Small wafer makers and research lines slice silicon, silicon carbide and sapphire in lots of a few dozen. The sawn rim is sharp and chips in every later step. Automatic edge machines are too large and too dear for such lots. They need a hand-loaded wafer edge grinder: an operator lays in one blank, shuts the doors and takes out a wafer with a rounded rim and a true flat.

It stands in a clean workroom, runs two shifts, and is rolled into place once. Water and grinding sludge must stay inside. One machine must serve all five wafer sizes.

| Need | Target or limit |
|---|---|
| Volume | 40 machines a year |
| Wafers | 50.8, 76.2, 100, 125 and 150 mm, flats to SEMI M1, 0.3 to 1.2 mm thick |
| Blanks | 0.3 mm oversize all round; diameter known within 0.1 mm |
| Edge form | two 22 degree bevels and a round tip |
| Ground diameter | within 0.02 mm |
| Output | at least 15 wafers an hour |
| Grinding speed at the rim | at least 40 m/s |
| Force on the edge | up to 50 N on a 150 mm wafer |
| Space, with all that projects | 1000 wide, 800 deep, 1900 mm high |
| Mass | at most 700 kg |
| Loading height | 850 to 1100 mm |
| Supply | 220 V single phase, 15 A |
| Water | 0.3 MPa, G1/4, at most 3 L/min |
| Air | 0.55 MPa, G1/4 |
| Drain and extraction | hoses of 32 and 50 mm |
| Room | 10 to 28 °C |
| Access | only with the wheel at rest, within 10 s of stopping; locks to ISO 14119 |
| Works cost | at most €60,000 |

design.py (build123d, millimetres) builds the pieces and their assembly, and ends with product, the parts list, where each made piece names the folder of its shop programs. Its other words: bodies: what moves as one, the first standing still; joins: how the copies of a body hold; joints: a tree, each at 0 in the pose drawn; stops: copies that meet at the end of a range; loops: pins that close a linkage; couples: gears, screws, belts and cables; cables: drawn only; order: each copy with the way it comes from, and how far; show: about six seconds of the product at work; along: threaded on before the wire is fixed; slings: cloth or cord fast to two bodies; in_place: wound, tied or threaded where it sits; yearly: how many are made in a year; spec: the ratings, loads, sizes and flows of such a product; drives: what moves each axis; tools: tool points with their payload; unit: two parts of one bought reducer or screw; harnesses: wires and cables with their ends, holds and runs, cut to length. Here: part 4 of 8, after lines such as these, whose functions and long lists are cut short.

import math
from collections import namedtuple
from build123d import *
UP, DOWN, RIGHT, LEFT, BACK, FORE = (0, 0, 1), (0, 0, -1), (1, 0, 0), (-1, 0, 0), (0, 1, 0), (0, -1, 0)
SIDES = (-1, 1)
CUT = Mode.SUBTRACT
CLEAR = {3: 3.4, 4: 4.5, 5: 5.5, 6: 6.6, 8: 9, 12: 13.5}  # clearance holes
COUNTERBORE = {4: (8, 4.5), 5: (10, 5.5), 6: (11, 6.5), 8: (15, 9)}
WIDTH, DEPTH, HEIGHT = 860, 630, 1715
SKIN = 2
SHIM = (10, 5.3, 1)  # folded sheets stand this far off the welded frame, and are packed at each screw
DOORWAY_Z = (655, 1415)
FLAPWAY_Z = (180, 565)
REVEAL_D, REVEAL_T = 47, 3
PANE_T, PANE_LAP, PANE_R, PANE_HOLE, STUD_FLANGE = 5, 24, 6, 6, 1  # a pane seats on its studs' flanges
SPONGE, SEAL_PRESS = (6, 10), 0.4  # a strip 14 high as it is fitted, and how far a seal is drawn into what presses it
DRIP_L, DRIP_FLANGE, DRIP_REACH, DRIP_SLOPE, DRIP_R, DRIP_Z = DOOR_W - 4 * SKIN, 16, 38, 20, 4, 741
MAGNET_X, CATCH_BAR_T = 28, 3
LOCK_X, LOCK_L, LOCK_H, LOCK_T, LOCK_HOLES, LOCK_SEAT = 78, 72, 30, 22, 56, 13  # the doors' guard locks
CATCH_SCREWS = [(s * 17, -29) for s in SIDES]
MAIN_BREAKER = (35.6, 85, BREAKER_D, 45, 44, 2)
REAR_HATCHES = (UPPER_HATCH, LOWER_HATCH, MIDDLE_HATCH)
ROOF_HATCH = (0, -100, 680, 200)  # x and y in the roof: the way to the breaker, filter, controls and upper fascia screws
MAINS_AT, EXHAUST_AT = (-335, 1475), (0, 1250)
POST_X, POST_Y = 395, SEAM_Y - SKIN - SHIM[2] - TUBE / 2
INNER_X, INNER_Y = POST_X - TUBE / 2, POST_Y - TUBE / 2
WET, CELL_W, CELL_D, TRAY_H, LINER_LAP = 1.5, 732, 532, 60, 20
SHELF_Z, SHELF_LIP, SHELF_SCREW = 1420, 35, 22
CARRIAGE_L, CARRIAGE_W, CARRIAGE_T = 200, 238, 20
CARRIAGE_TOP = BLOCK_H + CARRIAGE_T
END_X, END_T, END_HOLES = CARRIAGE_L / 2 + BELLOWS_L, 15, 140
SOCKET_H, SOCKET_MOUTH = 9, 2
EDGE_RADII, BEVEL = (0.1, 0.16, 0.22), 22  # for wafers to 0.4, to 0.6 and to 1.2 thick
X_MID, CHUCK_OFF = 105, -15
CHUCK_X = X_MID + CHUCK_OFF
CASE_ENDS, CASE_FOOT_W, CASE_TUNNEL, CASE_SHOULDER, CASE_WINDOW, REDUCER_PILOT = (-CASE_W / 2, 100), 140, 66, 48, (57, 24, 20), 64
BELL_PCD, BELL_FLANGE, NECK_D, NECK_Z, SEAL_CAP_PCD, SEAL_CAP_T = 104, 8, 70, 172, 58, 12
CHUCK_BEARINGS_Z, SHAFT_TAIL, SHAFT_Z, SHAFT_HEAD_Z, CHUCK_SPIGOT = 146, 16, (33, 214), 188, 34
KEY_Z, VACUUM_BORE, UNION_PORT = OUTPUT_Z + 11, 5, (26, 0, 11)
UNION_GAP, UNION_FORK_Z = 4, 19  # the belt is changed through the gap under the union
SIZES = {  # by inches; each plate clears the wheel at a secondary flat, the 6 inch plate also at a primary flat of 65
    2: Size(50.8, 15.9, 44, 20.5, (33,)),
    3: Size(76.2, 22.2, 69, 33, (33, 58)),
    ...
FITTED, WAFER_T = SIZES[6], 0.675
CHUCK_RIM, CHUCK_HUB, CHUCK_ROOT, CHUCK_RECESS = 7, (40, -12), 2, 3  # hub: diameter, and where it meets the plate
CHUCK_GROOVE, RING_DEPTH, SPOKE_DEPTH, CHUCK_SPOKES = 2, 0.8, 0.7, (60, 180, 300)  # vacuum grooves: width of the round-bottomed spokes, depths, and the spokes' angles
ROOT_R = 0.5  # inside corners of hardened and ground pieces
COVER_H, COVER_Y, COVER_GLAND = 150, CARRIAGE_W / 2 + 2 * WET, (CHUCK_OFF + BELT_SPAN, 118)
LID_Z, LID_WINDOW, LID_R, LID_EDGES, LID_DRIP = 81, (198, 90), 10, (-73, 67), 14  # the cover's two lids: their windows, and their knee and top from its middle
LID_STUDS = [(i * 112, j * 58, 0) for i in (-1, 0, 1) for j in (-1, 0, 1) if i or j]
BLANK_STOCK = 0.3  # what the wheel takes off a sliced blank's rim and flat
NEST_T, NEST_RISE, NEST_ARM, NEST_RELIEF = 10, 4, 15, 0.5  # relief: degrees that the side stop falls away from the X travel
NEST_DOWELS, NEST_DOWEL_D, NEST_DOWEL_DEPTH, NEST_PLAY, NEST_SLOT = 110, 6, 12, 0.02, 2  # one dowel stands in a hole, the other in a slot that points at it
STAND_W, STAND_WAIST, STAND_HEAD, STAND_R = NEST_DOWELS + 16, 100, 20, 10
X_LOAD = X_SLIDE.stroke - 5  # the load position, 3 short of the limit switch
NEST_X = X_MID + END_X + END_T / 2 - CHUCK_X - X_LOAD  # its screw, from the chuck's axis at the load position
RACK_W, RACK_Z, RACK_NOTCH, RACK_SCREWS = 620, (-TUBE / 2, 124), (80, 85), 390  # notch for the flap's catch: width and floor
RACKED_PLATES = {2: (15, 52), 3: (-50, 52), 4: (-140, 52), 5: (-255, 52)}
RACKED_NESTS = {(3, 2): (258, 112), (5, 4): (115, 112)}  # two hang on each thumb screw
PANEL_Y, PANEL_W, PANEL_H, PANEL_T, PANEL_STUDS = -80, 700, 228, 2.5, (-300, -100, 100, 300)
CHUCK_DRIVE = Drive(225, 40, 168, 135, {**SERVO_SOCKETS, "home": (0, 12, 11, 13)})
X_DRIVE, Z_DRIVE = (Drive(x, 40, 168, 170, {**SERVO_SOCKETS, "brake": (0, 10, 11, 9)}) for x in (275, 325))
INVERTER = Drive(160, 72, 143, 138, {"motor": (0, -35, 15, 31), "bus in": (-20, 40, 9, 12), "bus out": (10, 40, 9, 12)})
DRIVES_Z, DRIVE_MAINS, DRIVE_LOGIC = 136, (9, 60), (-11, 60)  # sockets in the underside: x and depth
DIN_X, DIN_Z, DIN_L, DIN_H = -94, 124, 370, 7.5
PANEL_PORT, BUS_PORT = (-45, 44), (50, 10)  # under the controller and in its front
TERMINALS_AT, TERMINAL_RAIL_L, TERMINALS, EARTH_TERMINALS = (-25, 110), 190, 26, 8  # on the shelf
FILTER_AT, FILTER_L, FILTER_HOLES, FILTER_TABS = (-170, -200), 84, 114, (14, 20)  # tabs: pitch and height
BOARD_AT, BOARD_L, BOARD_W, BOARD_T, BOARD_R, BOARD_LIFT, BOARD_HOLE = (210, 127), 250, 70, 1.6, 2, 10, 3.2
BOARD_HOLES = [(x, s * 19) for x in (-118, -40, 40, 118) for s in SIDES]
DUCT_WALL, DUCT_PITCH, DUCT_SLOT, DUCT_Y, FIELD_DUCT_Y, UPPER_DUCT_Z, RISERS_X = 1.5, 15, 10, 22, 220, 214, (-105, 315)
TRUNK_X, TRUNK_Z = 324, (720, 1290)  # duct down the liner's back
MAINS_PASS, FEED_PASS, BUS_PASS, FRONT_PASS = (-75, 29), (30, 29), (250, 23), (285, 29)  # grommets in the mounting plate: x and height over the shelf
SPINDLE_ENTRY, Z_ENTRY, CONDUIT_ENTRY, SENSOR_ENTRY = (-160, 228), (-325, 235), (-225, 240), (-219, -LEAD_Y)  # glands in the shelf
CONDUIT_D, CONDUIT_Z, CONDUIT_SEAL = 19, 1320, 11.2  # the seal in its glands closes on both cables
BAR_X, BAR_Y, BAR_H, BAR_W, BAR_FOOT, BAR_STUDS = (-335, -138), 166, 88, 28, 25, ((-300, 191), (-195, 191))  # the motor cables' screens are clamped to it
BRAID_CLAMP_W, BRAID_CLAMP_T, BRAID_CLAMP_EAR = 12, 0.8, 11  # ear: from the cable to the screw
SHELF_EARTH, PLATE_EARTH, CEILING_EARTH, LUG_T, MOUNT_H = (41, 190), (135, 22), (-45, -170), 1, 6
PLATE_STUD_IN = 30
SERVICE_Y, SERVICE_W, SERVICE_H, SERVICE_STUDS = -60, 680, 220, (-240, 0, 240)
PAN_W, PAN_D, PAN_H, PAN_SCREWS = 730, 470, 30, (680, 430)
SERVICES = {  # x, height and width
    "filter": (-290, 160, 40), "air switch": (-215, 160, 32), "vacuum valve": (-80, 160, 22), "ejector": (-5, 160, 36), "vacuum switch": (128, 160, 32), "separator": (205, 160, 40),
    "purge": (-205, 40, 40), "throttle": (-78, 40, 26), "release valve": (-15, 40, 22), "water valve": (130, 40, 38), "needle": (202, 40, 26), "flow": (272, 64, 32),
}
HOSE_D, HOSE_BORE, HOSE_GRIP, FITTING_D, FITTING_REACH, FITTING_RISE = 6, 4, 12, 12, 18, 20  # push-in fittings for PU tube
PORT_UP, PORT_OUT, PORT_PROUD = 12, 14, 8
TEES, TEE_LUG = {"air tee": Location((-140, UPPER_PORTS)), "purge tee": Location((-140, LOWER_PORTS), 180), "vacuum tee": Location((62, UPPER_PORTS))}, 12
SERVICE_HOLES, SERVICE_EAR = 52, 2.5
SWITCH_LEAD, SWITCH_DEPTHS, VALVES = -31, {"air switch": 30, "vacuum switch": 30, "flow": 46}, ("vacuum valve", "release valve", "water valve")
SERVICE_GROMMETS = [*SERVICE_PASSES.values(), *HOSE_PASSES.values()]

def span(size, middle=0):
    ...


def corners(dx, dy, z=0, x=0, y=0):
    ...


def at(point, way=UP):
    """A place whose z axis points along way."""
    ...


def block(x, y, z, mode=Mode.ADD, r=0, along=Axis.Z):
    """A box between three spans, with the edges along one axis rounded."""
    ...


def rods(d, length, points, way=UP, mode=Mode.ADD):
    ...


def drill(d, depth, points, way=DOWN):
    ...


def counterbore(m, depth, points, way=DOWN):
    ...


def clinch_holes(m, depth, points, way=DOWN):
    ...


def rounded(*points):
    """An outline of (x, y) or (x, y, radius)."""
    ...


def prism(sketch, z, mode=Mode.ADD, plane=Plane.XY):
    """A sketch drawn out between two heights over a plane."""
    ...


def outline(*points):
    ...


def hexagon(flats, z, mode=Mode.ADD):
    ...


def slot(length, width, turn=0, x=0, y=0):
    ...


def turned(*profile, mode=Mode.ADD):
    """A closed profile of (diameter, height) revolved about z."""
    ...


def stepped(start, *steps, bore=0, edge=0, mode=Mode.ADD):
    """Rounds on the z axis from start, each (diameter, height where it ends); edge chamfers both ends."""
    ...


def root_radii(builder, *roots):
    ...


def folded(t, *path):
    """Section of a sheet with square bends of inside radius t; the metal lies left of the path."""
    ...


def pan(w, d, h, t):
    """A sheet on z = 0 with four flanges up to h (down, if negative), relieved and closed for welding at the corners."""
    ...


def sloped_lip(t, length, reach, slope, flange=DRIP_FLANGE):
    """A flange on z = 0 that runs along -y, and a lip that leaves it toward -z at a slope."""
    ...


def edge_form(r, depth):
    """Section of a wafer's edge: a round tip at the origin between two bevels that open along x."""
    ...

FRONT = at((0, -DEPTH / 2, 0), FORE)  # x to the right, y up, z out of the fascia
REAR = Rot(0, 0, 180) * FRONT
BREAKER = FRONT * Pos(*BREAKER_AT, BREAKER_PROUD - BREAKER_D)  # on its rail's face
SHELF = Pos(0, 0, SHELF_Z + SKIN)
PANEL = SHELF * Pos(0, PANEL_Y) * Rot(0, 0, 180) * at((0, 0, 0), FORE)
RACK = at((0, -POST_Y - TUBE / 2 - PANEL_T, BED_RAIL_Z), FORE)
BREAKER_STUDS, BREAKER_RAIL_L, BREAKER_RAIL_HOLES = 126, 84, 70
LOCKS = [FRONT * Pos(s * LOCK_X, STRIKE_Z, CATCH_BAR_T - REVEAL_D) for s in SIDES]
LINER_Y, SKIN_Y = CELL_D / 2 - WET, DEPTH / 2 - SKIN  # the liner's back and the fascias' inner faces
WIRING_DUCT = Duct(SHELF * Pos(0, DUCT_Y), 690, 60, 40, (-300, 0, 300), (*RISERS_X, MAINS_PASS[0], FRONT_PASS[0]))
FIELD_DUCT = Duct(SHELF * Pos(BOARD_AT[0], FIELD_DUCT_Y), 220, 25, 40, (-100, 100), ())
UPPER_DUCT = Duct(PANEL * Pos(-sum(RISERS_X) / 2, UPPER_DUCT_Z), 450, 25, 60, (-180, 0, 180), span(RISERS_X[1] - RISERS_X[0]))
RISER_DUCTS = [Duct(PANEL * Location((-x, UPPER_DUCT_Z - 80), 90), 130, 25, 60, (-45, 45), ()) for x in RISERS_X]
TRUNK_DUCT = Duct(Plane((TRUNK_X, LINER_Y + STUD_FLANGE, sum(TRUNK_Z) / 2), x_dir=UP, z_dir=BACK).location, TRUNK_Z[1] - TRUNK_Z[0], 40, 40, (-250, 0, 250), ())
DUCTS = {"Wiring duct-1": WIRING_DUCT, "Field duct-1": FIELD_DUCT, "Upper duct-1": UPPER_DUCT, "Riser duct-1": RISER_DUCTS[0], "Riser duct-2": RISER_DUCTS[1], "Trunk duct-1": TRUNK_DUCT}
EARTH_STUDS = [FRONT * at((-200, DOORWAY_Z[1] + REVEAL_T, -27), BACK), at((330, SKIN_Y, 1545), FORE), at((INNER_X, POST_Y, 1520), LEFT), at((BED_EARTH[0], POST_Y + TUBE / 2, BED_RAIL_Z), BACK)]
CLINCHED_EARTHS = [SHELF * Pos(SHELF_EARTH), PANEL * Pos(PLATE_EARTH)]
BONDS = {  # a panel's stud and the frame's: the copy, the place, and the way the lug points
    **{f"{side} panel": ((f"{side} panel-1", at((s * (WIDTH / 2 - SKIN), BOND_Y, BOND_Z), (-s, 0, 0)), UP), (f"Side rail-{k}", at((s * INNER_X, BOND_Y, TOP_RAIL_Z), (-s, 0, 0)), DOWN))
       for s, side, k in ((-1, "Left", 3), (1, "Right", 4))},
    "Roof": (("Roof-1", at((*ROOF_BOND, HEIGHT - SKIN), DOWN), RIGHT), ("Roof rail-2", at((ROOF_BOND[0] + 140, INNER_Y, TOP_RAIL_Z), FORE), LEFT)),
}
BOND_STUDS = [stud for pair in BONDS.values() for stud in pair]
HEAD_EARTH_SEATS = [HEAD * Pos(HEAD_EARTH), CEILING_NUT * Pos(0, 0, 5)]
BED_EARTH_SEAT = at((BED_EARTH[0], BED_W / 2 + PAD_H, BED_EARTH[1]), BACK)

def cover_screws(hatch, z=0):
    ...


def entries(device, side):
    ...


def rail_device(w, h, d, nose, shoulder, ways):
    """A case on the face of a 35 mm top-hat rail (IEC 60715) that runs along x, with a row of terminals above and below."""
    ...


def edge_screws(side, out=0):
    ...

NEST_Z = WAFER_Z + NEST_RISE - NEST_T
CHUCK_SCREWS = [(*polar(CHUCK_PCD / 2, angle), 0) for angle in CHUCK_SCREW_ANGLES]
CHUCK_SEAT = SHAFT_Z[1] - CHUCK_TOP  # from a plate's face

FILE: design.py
def chuck_blank(size):
    """A chuck plate as turned; its face lies on z = 0."""
    end = CHUCK_SEAT - CHUCK_RECESS
    with BuildPart(mode=Mode.PRIVATE) as blank:
        turned((VACUUM_BORE, 0), (size.chuck, 0), (size.chuck, -CHUCK_RIM), CHUCK_HUB, (CHUCK_HUB[0], end), (CHUCK_SPIGOT, end), (CHUCK_SPIGOT, CHUCK_SEAT), (VACUUM_BORE, CHUCK_SEAT))
        root_radii(blank, (*CHUCK_HUB, CHUCK_ROOT), (CHUCK_SPIGOT, CHUCK_SEAT, ROOT_R))
    return blank.part


def make_chuck_plate(size=FITTED):
    r, (head, sunk) = CHUCK_GROOVE / 2, COUNTERBORE[4]
    with BuildPart() as plate:  # it follows the outline of a wafer to SEMI M1, which overhangs it all round for the wheel
        add(chuck_blank(size))
        for reach, angle in ((size.chord, 0), *size.reliefs):
            with Locations(Rot(0, 0, angle)):
                block((reach, size.chuck), span(size.chuck), (CHUCK_SEAT, 0), CUT)
        for d in size.rings:
            inner, outer = span(size.groove, d / 2)
            revolve(Plane.XZ * rounded((inner, r), (inner, -RING_DEPTH, ROOT_R), (outer, -RING_DEPTH, ROOT_R), (outer, r)), Axis.Z, mode=CUT)
        for angle in CHUCK_SPOKES:
            with Locations(Rot(0, 0, angle)):
                drill(CHUCK_GROOVE, size.rings[-1] / 2 - r, [(r, 0, r - SPOKE_DEPTH)], RIGHT)
        counterbore(4, -CHUCK_SEAT, CHUCK_SCREWS)
        fillet([e for e in plate.edges().filter_by_position(Axis.Z, -sunk - 0.01, 0.01 - sunk).filter_by(GeomType.CIRCLE) if abs(2 * e.radius - head) < 0.01], ROOT_R)
    return plate.part


def make_chuck_plate_2_inch():
    return make_chuck_plate(SIZES[2])


def make_chuck_plate_3_inch():
    return make_chuck_plate(SIZES[3])


def make_chuck_plate_4_inch():
    return make_chuck_plate(SIZES[4])


def make_chuck_plate_5_inch():
    return make_chuck_plate(SIZES[5])


def flat_x(size):
    """From a wafer's centre to its flat."""
    return math.sqrt(size.wafer**2 - size.flat**2) / 2


def make_wafer():
    rim, flat = (Location((x, WAFER_T / 2), 180) * edge_form(EDGE_RADII[-1], depth) for x, depth in ((FITTED.wafer / 2, FITTED.wafer / 2), (flat_x(FITTED), FITTED.wafer)))
    with BuildPart() as wafer:  # with its edge ground
        revolve(Plane.XZ * rim, Axis.Z)
        block(span(2 * FITTED.wafer), span(2 * FITTED.wafer), (0, WAFER_T), Mode.INTERSECT)
        prism(flat, span(2 * FITTED.wafer), Mode.INTERSECT, Plane.XZ)
    return wafer.part


NEST_FIT, NEST_HOLE = NEST_DOWEL_D + NEST_PLAY, (NEST_X, NEST_DOWELS / 2, NEST_T)
NEST = Pos(CHUCK_X + X_LOAD, 0, NEST_Z)

def nest_outline(size):
    """About the blank's centre: a fence for its primary flat, and a side stop at the back, where its rim has no secondary flat."""
    fence, side, tip = flat_x(size) + BLANK_STOCK, size.wafer / 2 + BLANK_STOCK, -0.08 * size.wafer
    stop = [(x, side - x * math.tan(math.radians(NEST_RELIEF)), r) for x, r in ((fence, 6), (tip, 2))]
    seat = [(NEST_X - END_T, STAND_W / 2, 10), (NEST_X + END_T / 2, STAND_W / 2, 3)]
    return [(fence, -size.wafer / 4, 2), *stop, (tip, side + NEST_ARM, 3), (fence + NEST_ARM, side + NEST_ARM, 10), *seat, *[(x, -y, r) for x, y, r in seat[::-1]]]


def make_locating_nest(size=FITTED):
    with BuildPart() as nest:  # the flat is laid on the fence, which sets its angle, and slid along it to the side stop; let go, the blank stays there
        prism(rounded(*nest_outline(size)), (0, NEST_T))
        drill(CLEAR[6], NEST_T, [(NEST_X, 0, NEST_T)])
        drill(NEST_FIT, NEST_T, [NEST_HOLE])
        prism(slot(NEST_FIT + NEST_SLOT, NEST_FIT, 90, NEST_X, -NEST_DOWELS / 2), (0, NEST_T), CUT)
    return nest.part


def make_locating_nest_2_inch():
    return make_locating_nest(SIZES[2])


def make_locating_nest_3_inch():
    return make_locating_nest(SIZES[3])


def make_locating_nest_4_inch():
    return make_locating_nest(SIZES[4])


def make_locating_nest_5_inch():
    return make_locating_nest(SIZES[5])


def make_thumb_screw(length):
    with BuildPart() as screw:
        stepped(-length, (6, 0), (12, 10), (24, 15), edge=0.6)
    return screw.part


STOWING_SCREWS = [Vector(p) + CHUCK_SCREWS[0] for p in RACKED_PLATES.values()]


def make_tool_rack():
    (low, top), (notch, floor) = RACK_Z, RACK_NOTCH
    half = [(RACK_W / 2, low, 6), (RACK_W / 2, top, 6), (notch / 2, top, 6), (notch / 2, floor, 6)]
    with BuildPart() as rack:  # its face lies on z = 0
        prism(rounded(*half, *[(-x, z, r) for x, z, r in half[::-1]]), (-PANEL_T, 0))
        drill(6.5, PANEL_T, [(x, 0, 0) for x in span(RACK_SCREWS)])
        clinch_holes(4, PANEL_T, STOWING_SCREWS)
        clinch_holes(6, PANEL_T, [(*p, 0) for p in RACKED_NESTS.values()])
    return rack.part


def make_union_body():
    with BuildPart() as body:  # it hangs on its rotor, and a screw in its fork keeps it from turning
        stepped(UNION_GAP, (24, 28))
        block(span(12), (-29, 0), span(8, UNION_FORK_Z))
        block(span(CLEAR[5]), (-29, -20), span(8, UNION_FORK_Z), CUT)
        rods(11, UNION_PORT[0], [(0, 0, UNION_PORT[2])], RIGHT)
        stepped(8, (VACUUM_BORE, 16), (12.05, 28), mode=CUT)
        drill(HOSE_BORE, UNION_PORT[0], [UNION_PORT], LEFT)
        drill(HOSE_D, HOSE_GRIP, [UNION_PORT], LEFT)
    return body.part


def make_union_rotor():
    with BuildPart() as rotor:
        stepped(16, (12, SHAFT_Z[0]), (10, SHAFT_Z[0] + 8))
        hexagon(14, (28.5, SHAFT_Z[0]))
        drill(VACUUM_BORE, 30, [(0, 0, 16)], UP)
    return rotor.part


def make_carriage_cover():
    y, low = COVER_Y, -CARRIAGE_T  # it laps over the side shields
    with BuildPart() as cover:  # about the middle of the carriage's top
        prism(folded(WET, (y, low), (y, COVER_H), (-y, COVER_H), (-y, low)), span(CARRIAGE_L), plane=Plane.YZ)
        drill(NECK_D + 2, WET, [(CHUCK_OFF, 0, COVER_H)])
        drill(CLEAR[4], 2 * y, [(x, y, z - CARRIAGE_TOP) for x, _, z in edge_screws(1)], FORE)
        drill(20.5, WET, [(COVER_GLAND[0], y, COVER_GLAND[1])], FORE)
        drill(12.5, WET, [(CHUCK_OFF + CASE_WINDOW[0], y, CASE_WINDOW[1])], FORE)
    return cover.part


def make_cover_end():
    with BuildPart() as end:
        block(span(WET), span(2 * (COVER_Y - WET)), (0, COVER_H - WET), r=WET, along=Axis.X)
        block(span(WET), span(LID_WINDOW[0]), span(LID_WINDOW[1], LID_Z), CUT, r=LID_R, along=Axis.X)
    return end.part


def make_cover_lid():
    knee, top = LID_EDGES
    sheet = sloped_lip(SKIN, 2 * (COVER_Y - WET), LID_DRIP, DRIP_SLOPE, top - knee)
    with BuildPart() as lid:  # the way to the plugs, belt and home sensor; its lip sheds the cover's water beyond the bellows' joint
        add(Pos(0, top) * sheet)
        drill(CLEAR[5], SKIN, LID_STUDS)
    return lid.part


def make_neck_seal():
    section = ((-1, 2.5), (5, 2.5), (10.5, -0.3), (12, 0.8), (7, 3.5), (9, 4), (8, 7), (-1, 7))
    with BuildPart() as ring:  # it grips the chuck housing's neck; its lip lies on the cover's top, which may stand 1.2 higher or lower
        turned(*[(NECK_D + d, z) for d, z in section])
    return ring.part


def make_cover_seal():
    width, height = SPONGE
    with BuildPart() as seal:  # inside each end of the cover, as that presses it on the carriage
        block((-width, 0), span(2 * (COVER_Y - WET)), (-SEAL_PRESS, height))
    return seal.part


# ---------------------------------------------------------------- electric bay and service bay


def make_shelf():
    with BuildPart() as shelf:  # of annealed sheet, HRB 88 at most, for its clinched parts
        pan(2 * (INNER_X - SHIM[2]), CELL_D, SHELF_LIP, SKIN)
        drill(6.5, WIDTH, [(WIDTH / 2, s * POST_Y, SHELF_SCREW) for s in SIDES], LEFT)
        drill(20.5, SKIN, [(*p, SKIN) for p in (SPINDLE_ENTRY, Z_ENTRY, CONDUIT_ENTRY)])
        drill(12.5, SKIN, [(*SENSOR_ENTRY, SKIN)])
        drill(4.2, SKIN, [(BOARD_AT[0] + x, BOARD_AT[1] + y, SKIN) for x, y in BOARD_HOLES])
        drill(4, SKIN, [(x, y, SKIN) for x, y, _ in SHELF_STUDS])
        drill(5, SKIN, [(x, PANEL_Y - PLATE_STUD_IN, SKIN) for x in PANEL_STUDS] + [(*SHELF_EARTH, SKIN)])
        drill(CLEAR[5], SKIN, [(*CEILING_EARTH, SKIN)])
    return shelf.part


def standing_plate(w, h, studs):
    """An upright plate whose face lies on z = 0, with a foot and a stiffening lip folded back."""
    prism(folded(PANEL_T, (h, -20), (h, 0), (0, 0), (0, -50)), span(w), plane=Plane.YZ)
    drill(8, PANEL_T, [(x, 0, -PLATE_STUD_IN) for x in studs], BACK)


def duct_fixings(*ducts):
    return [duct.place * Pos(x) for duct in ducts for x in duct.holes]


DRIVE_SCREWS = [(drive.x, z) for drive in (CHUCK_DRIVE, X_DRIVE, Z_DRIVE, INVERTER) for z in span(drive.height - 12, DRIVES_Z)]
DUCT_SCREWS = [tuple((PANEL.inverse() * p).position)[:2] for p in duct_fixings(UPPER_DUCT, *RISER_DUCTS)]
PLATE_PASSES = [(-x, z, 0) for x, z in (MAINS_PASS, FEED_PASS, BUS_PASS, FRONT_PASS)]
BRAID_CLAMPS = {"spindle": "Spindle braid clamp-1", "C_power": "Chuck braid clamp-1", "X_power": "Slide braid clamp-1", "Z_power": "Slide braid clamp-2"}
BRAID_SCREWS = {cable: (BRAID_CLAMP_EAR - drive.x, BAR_Y, BAR_H) for cable, drive in zip(BRAID_CLAMPS, (INVERTER, CHUCK_DRIVE, X_DRIVE, Z_DRIVE))}
SHELF_STUDS = [(u, y, t) for (x, y), holes, t in ((TERMINALS_AT, TERMINAL_RAIL_L - 20, 1), (FILTER_AT, FILTER_HOLES, 1)) for u in span(holes, x)]
SHELF_STUDS += [(p.position.X, p.position.Y, DUCT_WALL) for p in duct_fixings(WIRING_DUCT, FIELD_DUCT)]
SHELF_STUDS += [(*p, SKIN) for p in BAR_STUDS]
SERVICE_SCREWS = [(u, z) for x, z, _ in SERVICES.values() for u in span(SERVICE_HOLES, x)] + [tuple((tee * Pos(0, TEE_LUG)).position)[:2] for tee in TEES.values()]


def make_mounting_plate():
    with BuildPart() as plate:
        standing_plate(PANEL_W, PANEL_H, PANEL_STUDS)
        drill(4, PANEL_T, [(*p, 0) for p in DRIVE_SCREWS + DUCT_SCREWS] + [(x, DIN_Z, 0) for x in span(DIN_L - 20, DIN_X)])
        drill(25, PANEL_T, PLATE_PASSES)
        drill(5, PANEL_T, [(*PLATE_EARTH, 0)])
    return plate.part


def make_cable_bar():
    front, back = span(BAR_W, BAR_Y)
    with BuildPart() as bar:  # bare on the earthed shelf: it earths the motor cables' screens, and takes their pull off the drives' plugs
        prism(folded(SKIN, (front, BAR_H - SKIN), (back - SKIN, BAR_H - SKIN), (back - SKIN, 0), (back - SKIN + BAR_FOOT, 0)), BAR_X, plane=Plane.YZ)
        drill(5, SKIN, [(*p, SKIN) for p in BAR_STUDS])
        clinch_holes(4, SKIN, BRAID_SCREWS.values())
    return bar.part


def make_braid_clamp(cable):
    d, t, w = CABLES[cable][1], BRAID_CLAMP_T, BRAID_CLAMP_W
    eye = [(-BRAID_CLAMP_EAR, -w / 2, t + d / 2)]
    with BuildPart() as clamp:  # about its screw; it closes all round the braid, which is folded back over the jacket
        block((-BRAID_CLAMP_EAR, w / 2), span(w), (0, 2 * t))
        rods(d + 2 * t, w, eye, BACK)
        drill(d, w, eye, BACK)
        Hole(CLEAR[4] / 2)
    return clamp.part


def make_service_plate():
    with BuildPart() as plate:
        standing_plate(SERVICE_W, SERVICE_H, SERVICE_STUDS)
        drill(4, PANEL_T, [(*p, 0) for p in SERVICE_SCREWS])
        drill(12, PANEL_T, [(*p, 0) for p in SERVICE_GROMMETS])
    return plate.part


def make_drip_pan():
    with BuildPart() as drip:
        pan(PAN_W, PAN_D, PAN_H, WET)
        drill(6.5, WET, corners(*PAN_SCREWS, WET))
    return drip.part


def make_drive(sizes):
    _, w, h, d, sockets = sizes
    with BuildPart() as drive:
        block(span(w), span(h), (0, 4))
        block(span(w), span(h - 24), (0, d), r=2)
        for k in range(1, w // 8):  # heat sink
            block(span(4, 8 * k - w / 2), span(h), (6, 45), CUT)
        for x, y, across, high in sockets.values():
            block(span(across, x), span(high, y), (d - SOCKET_MOUTH, d), CUT)
        for (x, z), across, deep in ((DRIVE_MAINS, 16, 15), (DRIVE_LOGIC, 11, 24)):
            block(span(across, x), span(16, 12 - h / 2), span(deep, z), CUT)
        drill(5, 4, [(0, y, 4) for y in span(h - 12)])
    return drive.part


def filter_tabs(side):
    return [(side * FILTER_L / 2, k * FILTER_TABS[0], FILTER_TABS[1]) for k in ((-1, 1) if side > 0 else (-1, 1, 0))]


def make_mains_filter():
    with BuildPart() as case:
        block(span(FILTER_HOLES + 12), span(50), (0, 1), r=4)
        block(span(FILTER_L), span(50), (0, 40), r=3)
        for x, y, z in filter_tabs(-1) + filter_tabs(1):
            block(span(16, x), span(6.3, y), span(0.8, z))
        drill(6, 1, [(x, 0, 1) for x in span(FILTER_HOLES)])
    return case.part


def make_duct(sizes):
    _, length, w, h, holes, gaps = sizes
    half = [(w / 2, 0), (w / 2, h - 2), (w / 2 + 0.6, h - 2), (w / 2, h), (w / 2 - DUCT_WALL, h), (w / 2 - DUCT_WALL, DUCT_WALL)]
    with BuildPart() as duct:
        prism(outline(*half, *[(-y, z) for y, z in half[::-1]]), span(length), plane=Plane.YZ)
        with Locations((0, 0, h / 2 + 7)), GridLocations(DUCT_PITCH, 0, 2 * ((length - 20) // (2 * DUCT_PITCH)) + 1, 1):
            Box(DUCT_SLOT, 2 * w, h, mode=CUT)
        for x in gaps:
            block(span(2 * DUCT_PITCH + DUCT_SLOT, x), (-w, 0), (7, h), CUT)
        drill(6, DUCT_WALL, [(x, 0, DUCT_WALL) for x in holes])
    return duct.part


def make_duct_lid(sizes):
    w, h = sizes.width / 2, sizes.height
    half = [(w + 0.7, h), (w + 0.7, h - 2.1), (w + 0.1, h - 2.1), (w + 0.7, h - 4), (w + 1.9, h - 4), (w + 1.9, h + 1.2)]
    with BuildPart() as lid:
        prism(outline(*half, *[(-y, z) for y, z in half[::-1]]), span(sizes.length), plane=Plane.YZ)
    return lid.part


def make_conduit_clip():
    reach = LINER_Y - WET - STUD_FLANGE - CONDUIT_ENTRY[1]
    with BuildPart() as clip:  # it screws onto a stud; the conduit lies along x
        block(span(14), span(14), (0, reach), r=2)
        rods(CONDUIT_D + 5, 14, [(-7, 0, reach)], RIGHT)
        drill(CONDUIT_D, 14, [(-7, 0, reach)], RIGHT)
        drill(4, 12, [(0, 0, 0)], UP)
    return clip.part


def make_interface_board():
    with BuildPart() as board:
        block(span(BOARD_L), span(BOARD_W), (0, BOARD_T), r=BOARD_R)
        drill(BOARD_HOLE, BOARD_T, [(*p, BOARD_T) for p in BOARD_HOLES])
    return board.part


def make_controller():
    _, h, d, *_ = CONTROLLER
    with BuildPart() as controller:
        rail_device(*CONTROLLER)
        block(span(12, PANEL_PORT[0]), span(2 * SOCKET_MOUTH, -h / 2), span(9, PANEL_PORT[1]), CUT)
        block(span(12, BUS_PORT[0]), span(9, BUS_PORT[1]), span(2 * SOCKET_MOUTH, d), CUT)
    return controller.part


def make_terminal():
    with BuildPart() as terminal:
        rail_device(*TERMINAL)
        drill(2.5, 14, [(0, 0, TERMINAL[2])])  # for a bridge
    return terminal.part


def make_bridge(ways):
    pitch, top = TERMINAL[0] + ROW_GAP, TERMINAL[2]
    with BuildPart() as bridge:  # about its first terminal
        block((-2.2, (ways - 1) * pitch + 2.2), span(4), (top, top + 2))
        rods(2.5, 13, [(k * pitch, 0, top) for k in range(ways)], DOWN)
    return bridge.part


def service_body(name, h, d):
    """A valve block on a plate with two ears, with a push-in port at each side; it is drawn open."""
    w = SERVICES[name][2]
    ports = [(x, PORT_UP, PORT_OUT) for x in span(w + 2 * PORT_PROUD)]
    block(span(SERVICE_HOLES + 10), span(12), (0, SERVICE_EAR), r=3)
    block(span(w), span(h), (0, d), r=2)
    rods(FITTING_D, w + 2 * PORT_PROUD, ports[:1], RIGHT)
    drill(HOSE_BORE, w + 2 * PORT_PROUD, ports[:1], RIGHT)
    drill(CLEAR[4], SERVICE_EAR, [(x, 0, SERVICE_EAR) for x in span(SERVICE_HOLES)])
    for port, way in zip(ports, (RIGHT, LEFT)):
        drill(HOSE_D, HOSE_GRIP, [port], way)


def make_regulator(bowl):
    with BuildPart() as unit:
        service_body("filter", 42, 44)
        rods(30, 38, [(0, 21, 22)], BACK)
        rods(34, 14, [(0, 0, 44)])  # gauge
        if bowl:
            rods(36, bowl, [(0, -21, 22)], FORE)
            rods(10, 12, [(0, -21 - bowl, 22)], FORE)
    return unit.part


def make_solenoid_valve(name, coil):
    with BuildPart() as valve:
        service_body(name, 44, 30)
        block(span(coil), (22, 56), span(26, 16), r=3, along=Axis.Y)
        block(span(18), (28, 50), (29, 50), r=2)  # plug
    return valve.part


def make_switch_unit(d):
    with BuildPart() as switch:
        service_body("flow", 42, d)
        block(span(24), span(14, 6), (d - 0.6, d), CUT)  # display
        rods(8, 10, [(0, SWITCH_LEAD, d / 2)], BACK)
    return switch.part


def make_ejector():
    with BuildPart() as ejector:
        service_body("ejector", 40, 24)
        rods(14, 32, [(0, -20, 9)], FORE)  # silencer
    return ejector.part


def make_separator():
    with BuildPart() as separator:
        service_body("separator", 42, 48)
        rods(42, 50, [(0, -21, 24)], FORE)
        rods(10, 12, [(0, -71, 24)], FORE)
    return separator.part


def make_needle_valve():
    with BuildPart() as valve:
        service_body("needle", 40, 24)
        stepped(24, (8, 32), (18, 42), edge=1)
    return valve.part


# Width, height, depth, front height, shoulder depth and terminals of what sits on the rails
END_STOP, TERMINAL, BRANCH_BREAKER = (8, 45, 30, 30, 24, 1), (5.2, 47.7, 42, 33, 31.5, 1), (17.8, 85, 68, 45, 44, 1)
CONTACTOR, SAFETY_RELAY, SUPPLY = (45, 85, 97, 51, 68, 5), (72, 100, 110, 60, 70, 20), (40, 125, 113, 110, 74, 4)
CONTROLLER, MONITOR, ROW_GAP = (130, 100, 70, 60, 55, 20), (12.5, 100, 110, 60, 70, 4), 0.1
DIN_ROW = (END_STOP, CONTROLLER, SAFETY_RELAY, SUPPLY, CONTACTOR, BRANCH_BREAKER, BRANCH_BREAKER, BRANCH_BREAKER, MONITOR, END_STOP)
TERMINAL_ROW = (END_STOP, *[TERMINAL] * TERMINALS, END_STOP)


def row(rail, devices):
    """Places side by side about the middle of a rail."""
    widths = [d[0] + ROW_GAP for d in devices]
    return [rail * Pos(sum(widths[:k]) + (w - sum(widths)) / 2) for k, w in enumerate(widths)]


def spots(frame, points, way=UP):
    return [frame * at(p, way) for p in points]


CONTROL_RAIL, TERMINAL_RAIL = PANEL * Pos(DIN_X, DIN_Z, DIN_H), SHELF * Pos(*TERMINALS_AT, DIN_H)
ON_CONTROL_RAIL, ON_TERMINAL_RAIL = row(CONTROL_RAIL, DIN_ROW), row(TERMINAL_RAIL, TERMINAL_ROW)
DIN_DEVICES = ["Motion controller-1", "Safety relay-1", "Power supply-1", "Contactor-1", "Branch breaker-1", "Branch breaker-2", "Branch breaker-3", "Standstill monitor-1"]
SERVICE_UNITS = {
    "filter": "Filter regulator-1", "air switch": "Pressure switch-1", "vacuum valve": "Air valve-1", "ejector": "Ejector-1", "vacuum switch": "Vacuum switch-1", "separator": "Water separator-1",
    "purge": "Purge regulator-1", "throttle": "Needle valve-2", "release valve": "Air valve-2", "water valve": "Water valve-1", "needle": "Needle valve-1", "flow": "Flow switch-1",
}
HATCH_SCREWS = [p for hatch in REAR_HATCHES for p in spots(REAR * Pos(hatch[:2]), cover_screws(hatch))]
ROOF_COVER = Pos(*ROOF_HATCH[:2], HEIGHT)
CLINCH_NUTS = {  # the sheet's thickness, and where its M4 screws go in
    "Rear fascia-1": (SKIN, HATCH_SCREWS),
    "Roof-1": (SKIN, spots(ROOF_COVER, cover_screws(ROOF_HATCH))),
    "Flap lintel-1": (SKIN, spots(FRONT, [(x, FLAPWAY_Z[1], z) for x, z in CATCH_SCREWS], FORE)),
    "Catch bar-1": (CATCH_BAR_T, [lock * Pos(x) for lock in LOCKS for x in span(LOCK_HOLES)]),
    "Breaker bracket-1": (SKIN, spots(BREAKER, [(x, 0, -DIN_H) for x in span(BREAKER_RAIL_HOLES)])),
    "Tool rack-1": (PANEL_T, spots(RACK, STOWING_SCREWS)),
    "Cable bar-1": (SKIN, spots(SHELF, BRAID_SCREWS.values())),
}


# ---------------------------------------------------------------- wiring and hoses
# Each end lists its conductors in the order of its pins, as net/circuit. A conductor joins the two ends that list it; a bar parts two in one twin ferrule.

WIRES = {  # mm2 and amps of each circuit in single wires; the others are signals
    **dict.fromkeys(("main", "filtered", "branch1", "branch2", "branch3", "switched"), (2.5, 11)),
    **dict.fromkeys(("front", "rear", "frame", "shelf", "plate", "bed", "skin", "head"), (2.5, 0)),
    "inverter": (1.5, 7), "servos": (1, 4), "supply": (1, 1), "chuck": (1, 1), "x": (1, 3), "z": (1, 3), "24v": (1, 4),
    **dict.fromkeys(("safe_chuck", "safe_x", "safe_z"), (0.25, 0.05)),
}
SIGNAL_WIRE = (0.5, 0.5)
LIMITS = ("MIN", "HOME", "MAX")
SENSOR_NETS = [f"{axis}_{limit}" for axis in "ZX" for limit in LIMITS]
SWITCH_NETS, VALVE_NETS, BUTTON_NETS = ("AIR_OK", "VACUUM_OK", "FLOW_OK"), ("VACUUM_ON", "RELEASE_ON", "WATER_ON"), ("START", "STOP", "VACUUM")
CABLES = {  # kind, diameter and amps of each circuit in a cable
    "cord": ("3x2.5 cable", 10, 11),
    "spindle": ("6x0.75 screened robot cable, one pair in a screen of its own", 8.5, 4.2),
    **dict.fromkeys(("X_power", "Z_power"), ("4x0.75 screened cable", 6.9, 2.8)),
    **dict.fromkeys(("X_encoder", "Z_encoder"), ("6x0.14 screened cable, twisted pairs", 5, 0.2)),
    "Z_brake": ("2x0.34 cable", 4, 0.3),
    "C_power": ("4x0.5 screened robot cable", 6.2, 0.9),
    "C_encoder": ("6x0.14 screened robot cable, twisted pairs", 5, 0.2),
    **dict.fromkeys((*SENSOR_NETS, "TRAY_OK"), ("3x0.14 cable", 2.4, 0.02)),
    "C_HOME": ("3x0.14 chain cable", 2.4, 0.02),
    **dict.fromkeys(SWITCH_NETS, ("3x0.14 cable", 3.5, 0.04)),
    **dict.fromkeys(VALVE_NETS, ("2x0.5 cable", 4.6, 0.25)),
    **dict.fromkeys(("LEFT", "RIGHT"), ("6x0.14 cable", 4.4, 0.2)),
}


def circuit(name, nets):
    return [f"{net}/{name}" for net in nets.split()]


def two_channels(name):
    return circuit(name, f"{name}_T1 {name}_1 {name}_T2 {name}_2")


INPUTS = circuit("input", " ".join((*SENSOR_NETS, *SWITCH_NETS, "TRAY_OK", *BUTTON_NETS)))
OUTPUTS = circuit("output", " ".join((*VALVE_NETS, *(f"{net}_LAMP" for net in BUTTON_NETS))))
BUTTON_WIRES = [circuit(net, f"+24V_IO {net} {net}_LAMP GND") for net in BUTTON_NETS]
FEEDS = {name: circuit(name, f"+24V_{fuse} GND") for fuse, names in (("DRIVES", "z24 x24 chuck24"), ("CONTROL", "safety controller commons monitor"), ("FRONT", "panel fan lamp")) for name in names.split()}
FIELD_WIRES = {net: circuit(net, f"{net} GND" if net in VALVE_NETS else f"+24V_IO GND {net}") for net in (*SENSOR_NETS, *SWITCH_NETS, "TRAY_OK", *VALVE_NETS)}
FIELD_PLUGS = {net: f"J{k}" for k, net in enumerate(FIELD_WIRES, 8)}
BOARD_PLUGS = {  # x on the board, its edge, conductors
    "J1": (-80, -1, circuit("24v", "+24V GND")),
    "J2": (-105, -1, FEEDS["z24"] + FEEDS["x24"] + FEEDS["chuck24"]),
    "J3": (-58, -1, FEEDS["safety"] + FEEDS["controller"] + FEEDS["commons"] + FEEDS["monitor"]),
    "J4": (-13, -1, [*INPUTS, "START/hold"]),
    "J5": (28, -1, OUTPUTS),
    "J6": (57, -1, FEEDS["panel"] + FEEDS["fan"] + FEEDS["lamp"]),
    "J7": (98, -1, sum(BUTTON_WIRES, [])),
    **{ref: (DUCT_PITCH * (k - 6), 1, FIELD_WIRES[net]) for k, (net, ref) in enumerate(FIELD_PLUGS.items())},
}

Cover = namedtuple("Cover", "kind")
TIE_MOUNTS = []  # the copy that each is stuck to, and its place
DECK_Z = SHELF_Z + SKIN
POWER_LANE, CONTROL_LANE, FIELD_LANE = (DUCT_Y + 8, DECK_Z + MAINS_PASS[1]), (DUCT_Y - 9, DECK_Z + 16), (FIELD_DUCT_Y + 3, DECK_Z + 20)  # y and z in the ducts
UPPER_POWER_LANE, UPPER_CONTROL_LANE = ((PANEL_Y + depth, DECK_Z + UPPER_DUCT_Z) for depth in (33, 46))
MOTOR_LANE, SIGNAL_LANE = span(22, TRUNK_X)  # in the trunk duct


def point(place, *p):
    return (place * Pos(*p)).position


def heading(place, way):
    return [round(v, 4) for v in point(place, way) - place.position]


def tie(host, foot, up, along, bundle):
    TIE_MOUNTS.append((host, Plane(foot, x_dir=along, z_dir=up).location))
    return {"tie": f"Tie mount-{len(TIE_MOUNTS)}", "at": Vector(foot) + Vector(up) * (MOUNT_H + bundle / 2), "along": along}


def grip(copy, place, along):
    return {"by": copy, "at": Vector(place), "along": along}


def end(copy, by, place, out, wires, row=None, **more):
    return {"on": copy, "by": by, "at": place.position, "out": heading(place, out), **({"row": heading(place, row)} if row else {}), **more}, wires


def wire_ends(copy, place, pins, out, wires, by="ferrule"):
    pins = [point(place, p) for p in pins[: len(wires)]]
    return {"on": copy, "by": by, "at": sum(pins, Vector()) / len(pins), "out": heading(place, out), "pins": {str(k): p for k, p in enumerate(pins, 1)}}, wires


def on_bench(step, *items):
    """These ends and holds are made up at an earlier step, while they lie open."""
    for item in items:
        item["after"] = step


def on_device(copy, side, first, wires):
    """Ferrules in the upper or lower terminals of a device on the control rail, from the first way on."""
    k = DIN_DEVICES.index(copy) + 1
    return wire_ends(copy, ON_CONTROL_RAIL[k], entries(DIN_ROW[k], side)[first - 1 :], (0, side, 0), wires)


def on_terminals(first, side, wires):
    earth = first - TERMINALS + EARTH_TERMINALS
    pins = [Vector(entries(TERMINAL, side)[0]) + (k * (TERMINAL[0] + ROW_GAP), 0) for k in range(len(wires))]
    return wire_ends(f"Earth terminal-{earth}" if earth > 0 else f"Terminal-{first}", ON_TERMINAL_RAIL[first], pins, (0, side, 0), wires)


def on_board(ref):
    return {"board": "Interface board-1", "ref": ref, "out": (0, BOARD_PLUGS[ref][1], 0), "fitted_in_place": True, "keyed": "coding pins"}, BOARD_PLUGS[ref][2]


def lug(copy, seat, out, name):
    return {"on": copy, "by": "ring M5", "at": seat.position, "out": out, "row": heading(seat, UP)}, [f"PE/{name}"]


def on_stud(n, out, name):
    return lug(f"Earth stud-{n}", EARTH_STUDS[n - 1] * Pos(0, 0, STUD_FLANGE), out, name)


DRIVE_COPIES = {"inverter": ("Spindle inverter-1", INVERTER), "chuck": ("Chuck servo drive-1", CHUCK_DRIVE), "x": ("Slide servo drive-1", X_DRIVE), "z": ("Slide servo drive-2", Z_DRIVE)}


def on_drive(name, socket, by, wires=(), **more):
    copy, drive = DRIVE_COPIES[name]
    return end(copy, by, PANEL * Pos(drive.x, DRIVES_Z) * Pos(*drive.sockets[socket][:2], drive.depth), UP, wires, BACK, **more)


def under_drive(name, socket, by, wires, row=RIGHT):
    copy, drive = DRIVE_COPIES[name]
    return end(copy, by, PANEL * Pos(drive.x + socket[0], DRIVES_Z + 12 - drive.height / 2, socket[1]), FORE, wires, row)


def into_duct(ends, lane, *names):
    """The way from each of these ends through the nearest slot to a lane of a duct along x."""
    paths = []
    for name in names:
        found = ends[name][0]
        start = point(SHELF, BOARD_AT[0] + BOARD_PLUGS[found["ref"]][0], BOARD_AT[1]) if "ref" in found else found["at"]
        inside = Vector(DUCT_PITCH * round(start.X / DUCT_PITCH), *lane)
        duct = DUCTS[duct_round([inside])["in"]]
        x, _, z = point(duct.place.inverse(), inside)
        wall = point(duct.place, x, math.copysign(duct.width / 2 + 2, point(duct.place.inverse(), start).Y), z)
        paths.append([name, *([(inside.X, start.Y, inside.Z)] if found["out"][2] < 0 else []), *([wall] if abs(start.Y - wall.Y) > 15 and found["out"][2] <= 0 else []), inside])
    return paths


def up_trunk(x, bundle):
    """The ties under and over the trunk duct."""
    return [tie(host, (x, y, z), BACK, UP, bundle) for host, y, z in (("Splash tray-1", CELL_D / 2, TRUNK_Z[0] - 35), ("Chamber liner-1", LINER_Y, TRUNK_Z[1] + 15))]


def spot(item):
    return item["at"] if isinstance(item, dict) else item if isinstance(item, Vector) else None


def breakout(paths, tip):
    """The hold at a place on one of the paths, put in if there is none."""
    for path in paths:
        for k, (a, b) in enumerate(zip(map(spot, path), map(spot, path[1:]))):
            if a is not None and b is not None and (tip - a).length + (tip - b).length < (b - a).length + 0.001:
                if tip != a and tip != b:
                    path.insert(k + 1, tip)
                k += tip != a
                path[k] = path[k] if isinstance(path[k], dict) else {"at": tip, "along": (b - a).normalized()}
                return path[k]
    raise ValueError(f"no path passes {tip}")


def duct_round(points):
    for copy, duct in DUCTS.items():
        inside = [point(duct.place.inverse(), p) for p in points]
        if all(abs(p.X) < duct.length / 2 + 40 * (duct is TRUNK_DUCT) and abs(p.Y) < duct.width / 2 and 0 < p.Z < duct.height for p in inside):
            return {"in": copy}
    return {}


def harness(name, after, ends, *paths):
    """The first path runs from end to end; each further one from an end to where it joins an earlier path. A number is a run's free length; runs without one are dressed."""
    paths = [[Vector(p) if type(p) is tuple else p for p in path] for path in paths]
    for k, path in enumerate(paths[1:], 1):
        path[-1] = path[-1] if isinstance(path[-1], (str, dict)) else breakout(paths[:k], path[-1])
    holds = list({id(p): p for path in paths for p in path if isinstance(p, dict)}.values())
    runs = []
    for path in paths:
        cuts = [k for k, p in enumerate(path) if isinstance(p, (str, dict))]
        for run in (path[a : b + 1] for a, b in zip(cuts, cuts[1:])):
            cover, length = (next((p for p in run if isinstance(p, kind)), None) for kind in (Cover, int))
            first, last = (p if isinstance(p, str) else f"h{holds.index(p) + 1}" for p in (run[0], run[-1]))
            points = [p for p in run if isinstance(p, Vector)]
            way = {"via": [first, *points, last], "dressed": True} if length is None else {"via": [first, length, *points, last]}
            held = isinstance(run[0], dict) and isinstance(run[-1], dict)
            runs.append({**way, **({"cover": cover.kind} if cover else {}), **(duct_round([spot(run[0]), *points, spot(run[-1])]) if held else {})})
    pins, wires, cables = {}, [], {}
    for label, (_, conductors) in ends.items():
        for pin, twins in enumerate(conductors, 1):
            for conductor in twins.split("|"):
                pins.setdefault(conductor, []).append((label, str(pin)))
    for conductor, (a, b) in pins.items():
        net, of = conductor.split("/")
        if of in CABLES:
            kind, d, amps = CABLES[of]
            cores = cables.setdefault(of, {"kind": kind, "d": d, "from": a[0], "to": b[0], "cores": []})["cores"]
            colours = ("brown", "black", "grey", "white", "pink", "violet") if "screened" in kind else ("brown", "blue", "black", "white", "grey", "pink")
            cores.append([net, a[1], b[1], *(("green-yellow", 0) if net == "PE" else (colours[len(cores)], amps))])
        else:
            mm2, amps = WIRES.get(of, SIGNAL_WIRE)
            colour = {"PE": "green-yellow", "L": "black", "N": "blue", "GND": "white"}.get(net.rstrip("1234567"), "red" if net[0] == "+" else "violet")
            wires.append([net, ".".join(a), ".".join(b), f"{mm2:g} mm2 {colour}", 0 if net == "PE" else amps])
    ends = {label: found for label, (found, _) in ends.items()}
    return {"name": name, "after": after, "ends": ends, "holds": {f"h{k}": hold for k, hold in enumerate(holds, 1)}, "runs": runs, "wires": wires, "cables": list(cables.values())}


def supply_cord():
    """The cord and the earth wires of frame and rear fascia, along the back of the shelf."""
    x, z, y = -MAINS_AT[0], MAINS_AT[1], 248
    wires = circuit("cord", "L N PE")
    ends = {
        "mains": ({"by": "open", "at": (x, DEPTH / 2 + 80, z), "out": FORE}, wires), "terminals": on_terminals(17, 1, wires),
        "earths": on_terminals(22, 1, ["PE/frame", "PE/rear"]), "frame": on_stud(3, BACK, "frame"), "rear": on_stud(2, LEFT, "rear"),
    }
    ties = [tie("Shelf-1", (u, y, DECK_Z), UP, RIGHT, 14) for u in (255, 160, 65)]
    (cord_x, _, level), earth_x, fork = ends["terminals"][0]["at"], ends["earths"][0]["at"].X, (280, 285, 1520)
    return harness(
        "Supply cord", "@rear", ends,
        ["mains", 68, grip("Cord gland-1", (x, DEPTH / 2 + 12, z), BACK), 148, (x - 15, y + 15, z - 5), ties[0], 95, ties[1], 95, ties[2], 148, (cord_x + 20, y - 20, level), "terminals"],
        ["earths", (earth_x, y - 12, level), ties[2]],
        ["frame", (INNER_X - 2, *fork[1:]), fork, (205, y, DECK_Z + 30), ties[1]],
        ["rear", (295, SKIN_Y - 2, 1545), fork],
    )

def earth_straps():
    shelf = {"terminal": on_terminals(TERMINALS, 1, ["PE/shelf"]), "stud": lug("Clinched earth stud-1", CLINCHED_EARTHS[0], FORE, "shelf")}
    bed = {"frame": on_stud(4, UP, "bed"), "bed": lug("Bed earth stud-1", BED_EARTH_SEAT, DOWN, "bed")}
    return [harness(name, after, ends, list(ends)) for name, after, ends in (("Shelf earth", "@front", shelf), ("Bed earth", "Earth nut-7", bed))]


def panel_straps():
    """From each side panel and the roof to the frame."""
    lugs = [lug(f"Earth stud-{k}", place * Pos(0, 0, STUD_FLANGE), out, "skin") for k, (_, place, out) in enumerate(BOND_STUDS, len(EARTH_STUDS) + 1)]
    return [harness(f"{name} earth", "Roof screw-4", {"panel": a, "frame": b}, ["panel", "frame"]) for name, a, b in zip(BONDS, lugs[::2], lugs[1::2])]


def head_strap():
    """The stator is glued in and the slide runs on balls, so the spindle housing has its own earth, with slack for the Z travel."""
    ends = {"head": lug("Head earth stud-1", HEAD_EARTH_SEATS[0], FORE, "head"), "shelf": lug("Earth bolt-1", HEAD_EARTH_SEATS[1], BACK, "head")}
    return harness("Head earth", "Trunk nut-1", ends, ["head", 270, "shelf"])


def mains_feed():
    """The unfiltered wires from the terminals to the main breaker and the filter. They cross the duct square, and have a grommet and a lane of their own."""
    ends = {
        "incoming": on_terminals(17, -1, circuit("main", "L N PE")), "earth": on_terminals(24, -1, ["PE/front"]), "front": on_stud(1, LEFT, "front"),
        "Q0 in": wire_ends("Main breaker-1", BREAKER, entries(MAIN_BREAKER, 1), BACK, circuit("main", "L N")),
        "Q0 out": wire_ends("Main breaker-1", BREAKER, entries(MAIN_BREAKER, -1), FORE, circuit("main", "L1 N1")),
        "filter in": wire_ends("Mains filter-1", SHELF * Pos(FILTER_AT), filter_tabs(-1), LEFT, circuit("main", "L1 N1 PE"), "spade 6.3"),
    }
    (x, y, _), through, level = ends["Q0 in"][0]["at"], FEED_PASS[0], DECK_Z + FEED_PASS[1]
    bracket = tie("Breaker bracket-1", point(BREAKER, 0, 0, -DIN_H - SKIN), BACK, UP, 7)
    back, floor, fork = bracket["at"].Y, DECK_Z + MOUNT_H + 5, DUCT_Y + WIRING_DUCT.width / 2 - 8
    ties = [tie("Shelf-1", (u, v, DECK_Z), UP, along, 10) for u, v, along in ((-195, back, RIGHT), (-40, back, RIGHT), (through, -175, BACK))]
    on_bench("DIN rail screw-1", ends["Q0 in"][0], ends["Q0 out"][0])
    return harness(
        "Mains feed", "@front", ends,
        ["Q0 in", (x, y, 1615), (x, back, 1615), bracket, (x, back, floor), *ties[:2], (through, back, floor), ties[2], (through, -150, floor), (through, -110, level), (through, fork, level), "earth"],
        ["incoming", (ends["incoming"][0]["at"].X, fork, level), (through, fork, level)],
        ["Q0 out", (x, y, 1468), (x, back, 1468)],
        ["front", (x + 28, y, DOORWAY_Z[1] + REVEAL_T + 2), (x + 28, y, 1490), (x, back, 1490)],
        ["filter in", (x + 22, FILTER_AT[1], DECK_Z + FILTER_TABS[1]), (x + 22, back, floor)],
    )


def mains_wiring():
    """From the filter to the terminals, branch breakers, contactor, supply and drives."""
    feeds = {name: circuit(name, f"{line} N3 PE") for name, line in (("inverter", "L6"), ("chuck", "L7"), ("x", "L7"), ("z", "L7"))}
    rows = {
        "switched N": on_terminals(1, -1, "N3/z N3/x N3/chuck N3/inverter N3/switched".split()),
        "switched L": on_terminals(6, -1, "L7/z L7/x L7/chuck L7/servos".split()),
        "N": on_terminals(10, -1, "N2/filtered N2/switched N2/supply".split()),
        "L": on_terminals(13, -1, "L2/filtered L2/branch3 L2/branch2 L2/branch1".split()),
        "drive earths": on_terminals(20, -1, "PE/z PE/x PE/chuck PE/inverter".split()),
        "earths": on_terminals(25, -1, "PE/plate PE/supply".split()),
    }
    below = {
        **{f"Q{k} in": on_device(f"Branch breaker-{k}", -1, 1, [f"L2/branch{k}"]) for k in (1, 2, 3)},
        "K1 out": on_device("Contactor-1", -1, 3, "N3/switched L6/inverter L7/servos".split()),
        **{name: under_drive(name, DRIVE_MAINS, "pluggable 5.08 3", wires) for name, wires in feeds.items()},
    }
    above = {f"Q{k} out": on_device(f"Branch breaker-{k}", 1, 1, [wire]) for k, wire in enumerate("L3/supply L4/inverter L5/servos".split(), 1)}
    ends = {
        **rows, **below, **above,
        "K1 in": on_device("Contactor-1", 1, 3, "N2/switched L4/inverter L5/servos".split()),
        "supply": on_device("Power supply-1", -1, 1, circuit("supply", "L3 N2 PE")),
        "filter out": wire_ends("Mains filter-1", SHELF * Pos(FILTER_AT), filter_tabs(1), RIGHT, circuit("filtered", "L2 N2"), "spade 6.3"),
        "plate": lug("Clinched earth stud-2", CLINCHED_EARTHS[1], LEFT, "plate"),
    }
    (first, last), (contactor,) = into_duct(ends, POWER_LANE, "z", "supply"), into_duct(ends, UPPER_POWER_LANE, "K1 in")
    level, riser, through = POWER_LANE[1], RISERS_X[0], MAINS_PASS[0]
    shelf = tie("Shelf-1", (through, -160, DECK_Z), UP, BACK, 7)
    return harness(
        "Mains", "@front", ends,
        first + last[::-1],
        *into_duct(ends, POWER_LANE, *rows, *list(below)[:-1]),
        [*contactor, (riser, *UPPER_POWER_LANE), (riser, UPPER_POWER_LANE[0], level), (riser, *POWER_LANE)],
        *into_duct(ends, UPPER_POWER_LANE, *above),
        ["filter out", (through, FILTER_AT[1], shelf["at"].Z), shelf, (through, -140, shelf["at"].Z), (through, -105, level), (through, *POWER_LANE)],
        ["plate", (-180, PANEL_Y + 3, DECK_Z + PLATE_EARTH[1]), (-180, *POWER_LANE)],
    )


def control_wiring():
    """24 V between supply, interface board, controller, safety relay, standstill monitor, contactor and drives."""
    status, coil, mirror_contact = circuit("status", "SAFE SET_UP"), circuit("coil", "K1_COIL GND"), circuit("mirror", "K1_TEST K1_OPEN")
    wheel_off, standstill = circuit("safe_wheel", "WHEEL_STO_1 WHEEL_STO_2 GND"), circuit("standstill", "STILL_1 STILL_2")
    chain = [circuit(f"safe_{name}", "STO_1 STO_2 SLOW_1 SLOW_2") for name in ("chuck", "x", "z")]
    below = {
        **{ref: on_board(ref) for ref in ("J1", "J2", "J3", "J4", "J5")},
        "outputs": on_device("Motion controller-1", -1, 8, [FEEDS["commons"][0], *OUTPUTS, "RESET/status"]),
        "inverter": under_drive("inverter", DRIVE_LOGIC, "pluggable 3.81 6", wheel_off, UP),
        **{name: under_drive(name, DRIVE_LOGIC, "pluggable 3.81 6", [*FEEDS[f"{name}24"], *map("|".join, zip(*chain[k : k + 2]))], UP) for k, name in enumerate(("chuck", "x", "z"))},
    }
    above = {
        "controller": on_device("Motion controller-1", 1, 1, [*FEEDS["controller"], FEEDS["commons"][1]]),
        "inputs": on_device("Motion controller-1", 1, 5, INPUTS[:7]),
        "more inputs": on_device("Motion controller-1", 1, 13, INPUTS[7:] + status),
        "status": on_device("Safety relay-1", 1, 1, [*FEEDS["safety"], *status, "RESET/status", "START/hold"]),
        "safe output": on_device("Safety relay-1", 1, 7, coil + mirror_contact + standstill),
        "safe torque": on_device("Safety relay-1", 1, 14, wheel_off + chain[0]),
        "supply": on_device("Power supply-1", 1, 2, BOARD_PLUGS["J1"][2]),
        "K1 above": on_device("Contactor-1", 1, 1, [coil[0], mirror_contact[0]]),
    }
    ends = {**below, **above, "monitor": on_device("Standstill monitor-1", 1, 1, FEEDS["monitor"] + standstill), "K1 below": on_device("Contactor-1", -1, 1, [coil[1], mirror_contact[1]])}
    (first,), (last,), riser = into_duct(ends, CONTROL_LANE, "z"), into_duct(ends, UPPER_CONTROL_LANE, "monitor"), RISERS_X[1]
    return harness(
        "Control", "Plate nut-4", ends,
        [*first, (riser, *CONTROL_LANE), (riser, UPPER_CONTROL_LANE[0], CONTROL_LANE[1]), (riser, *UPPER_CONTROL_LANE), *last[::-1]],
        *into_duct(ends, CONTROL_LANE, "K1 below", *list(below)[:-1]),
        *into_duct(ends, UPPER_CONTROL_LANE, *above),
    )
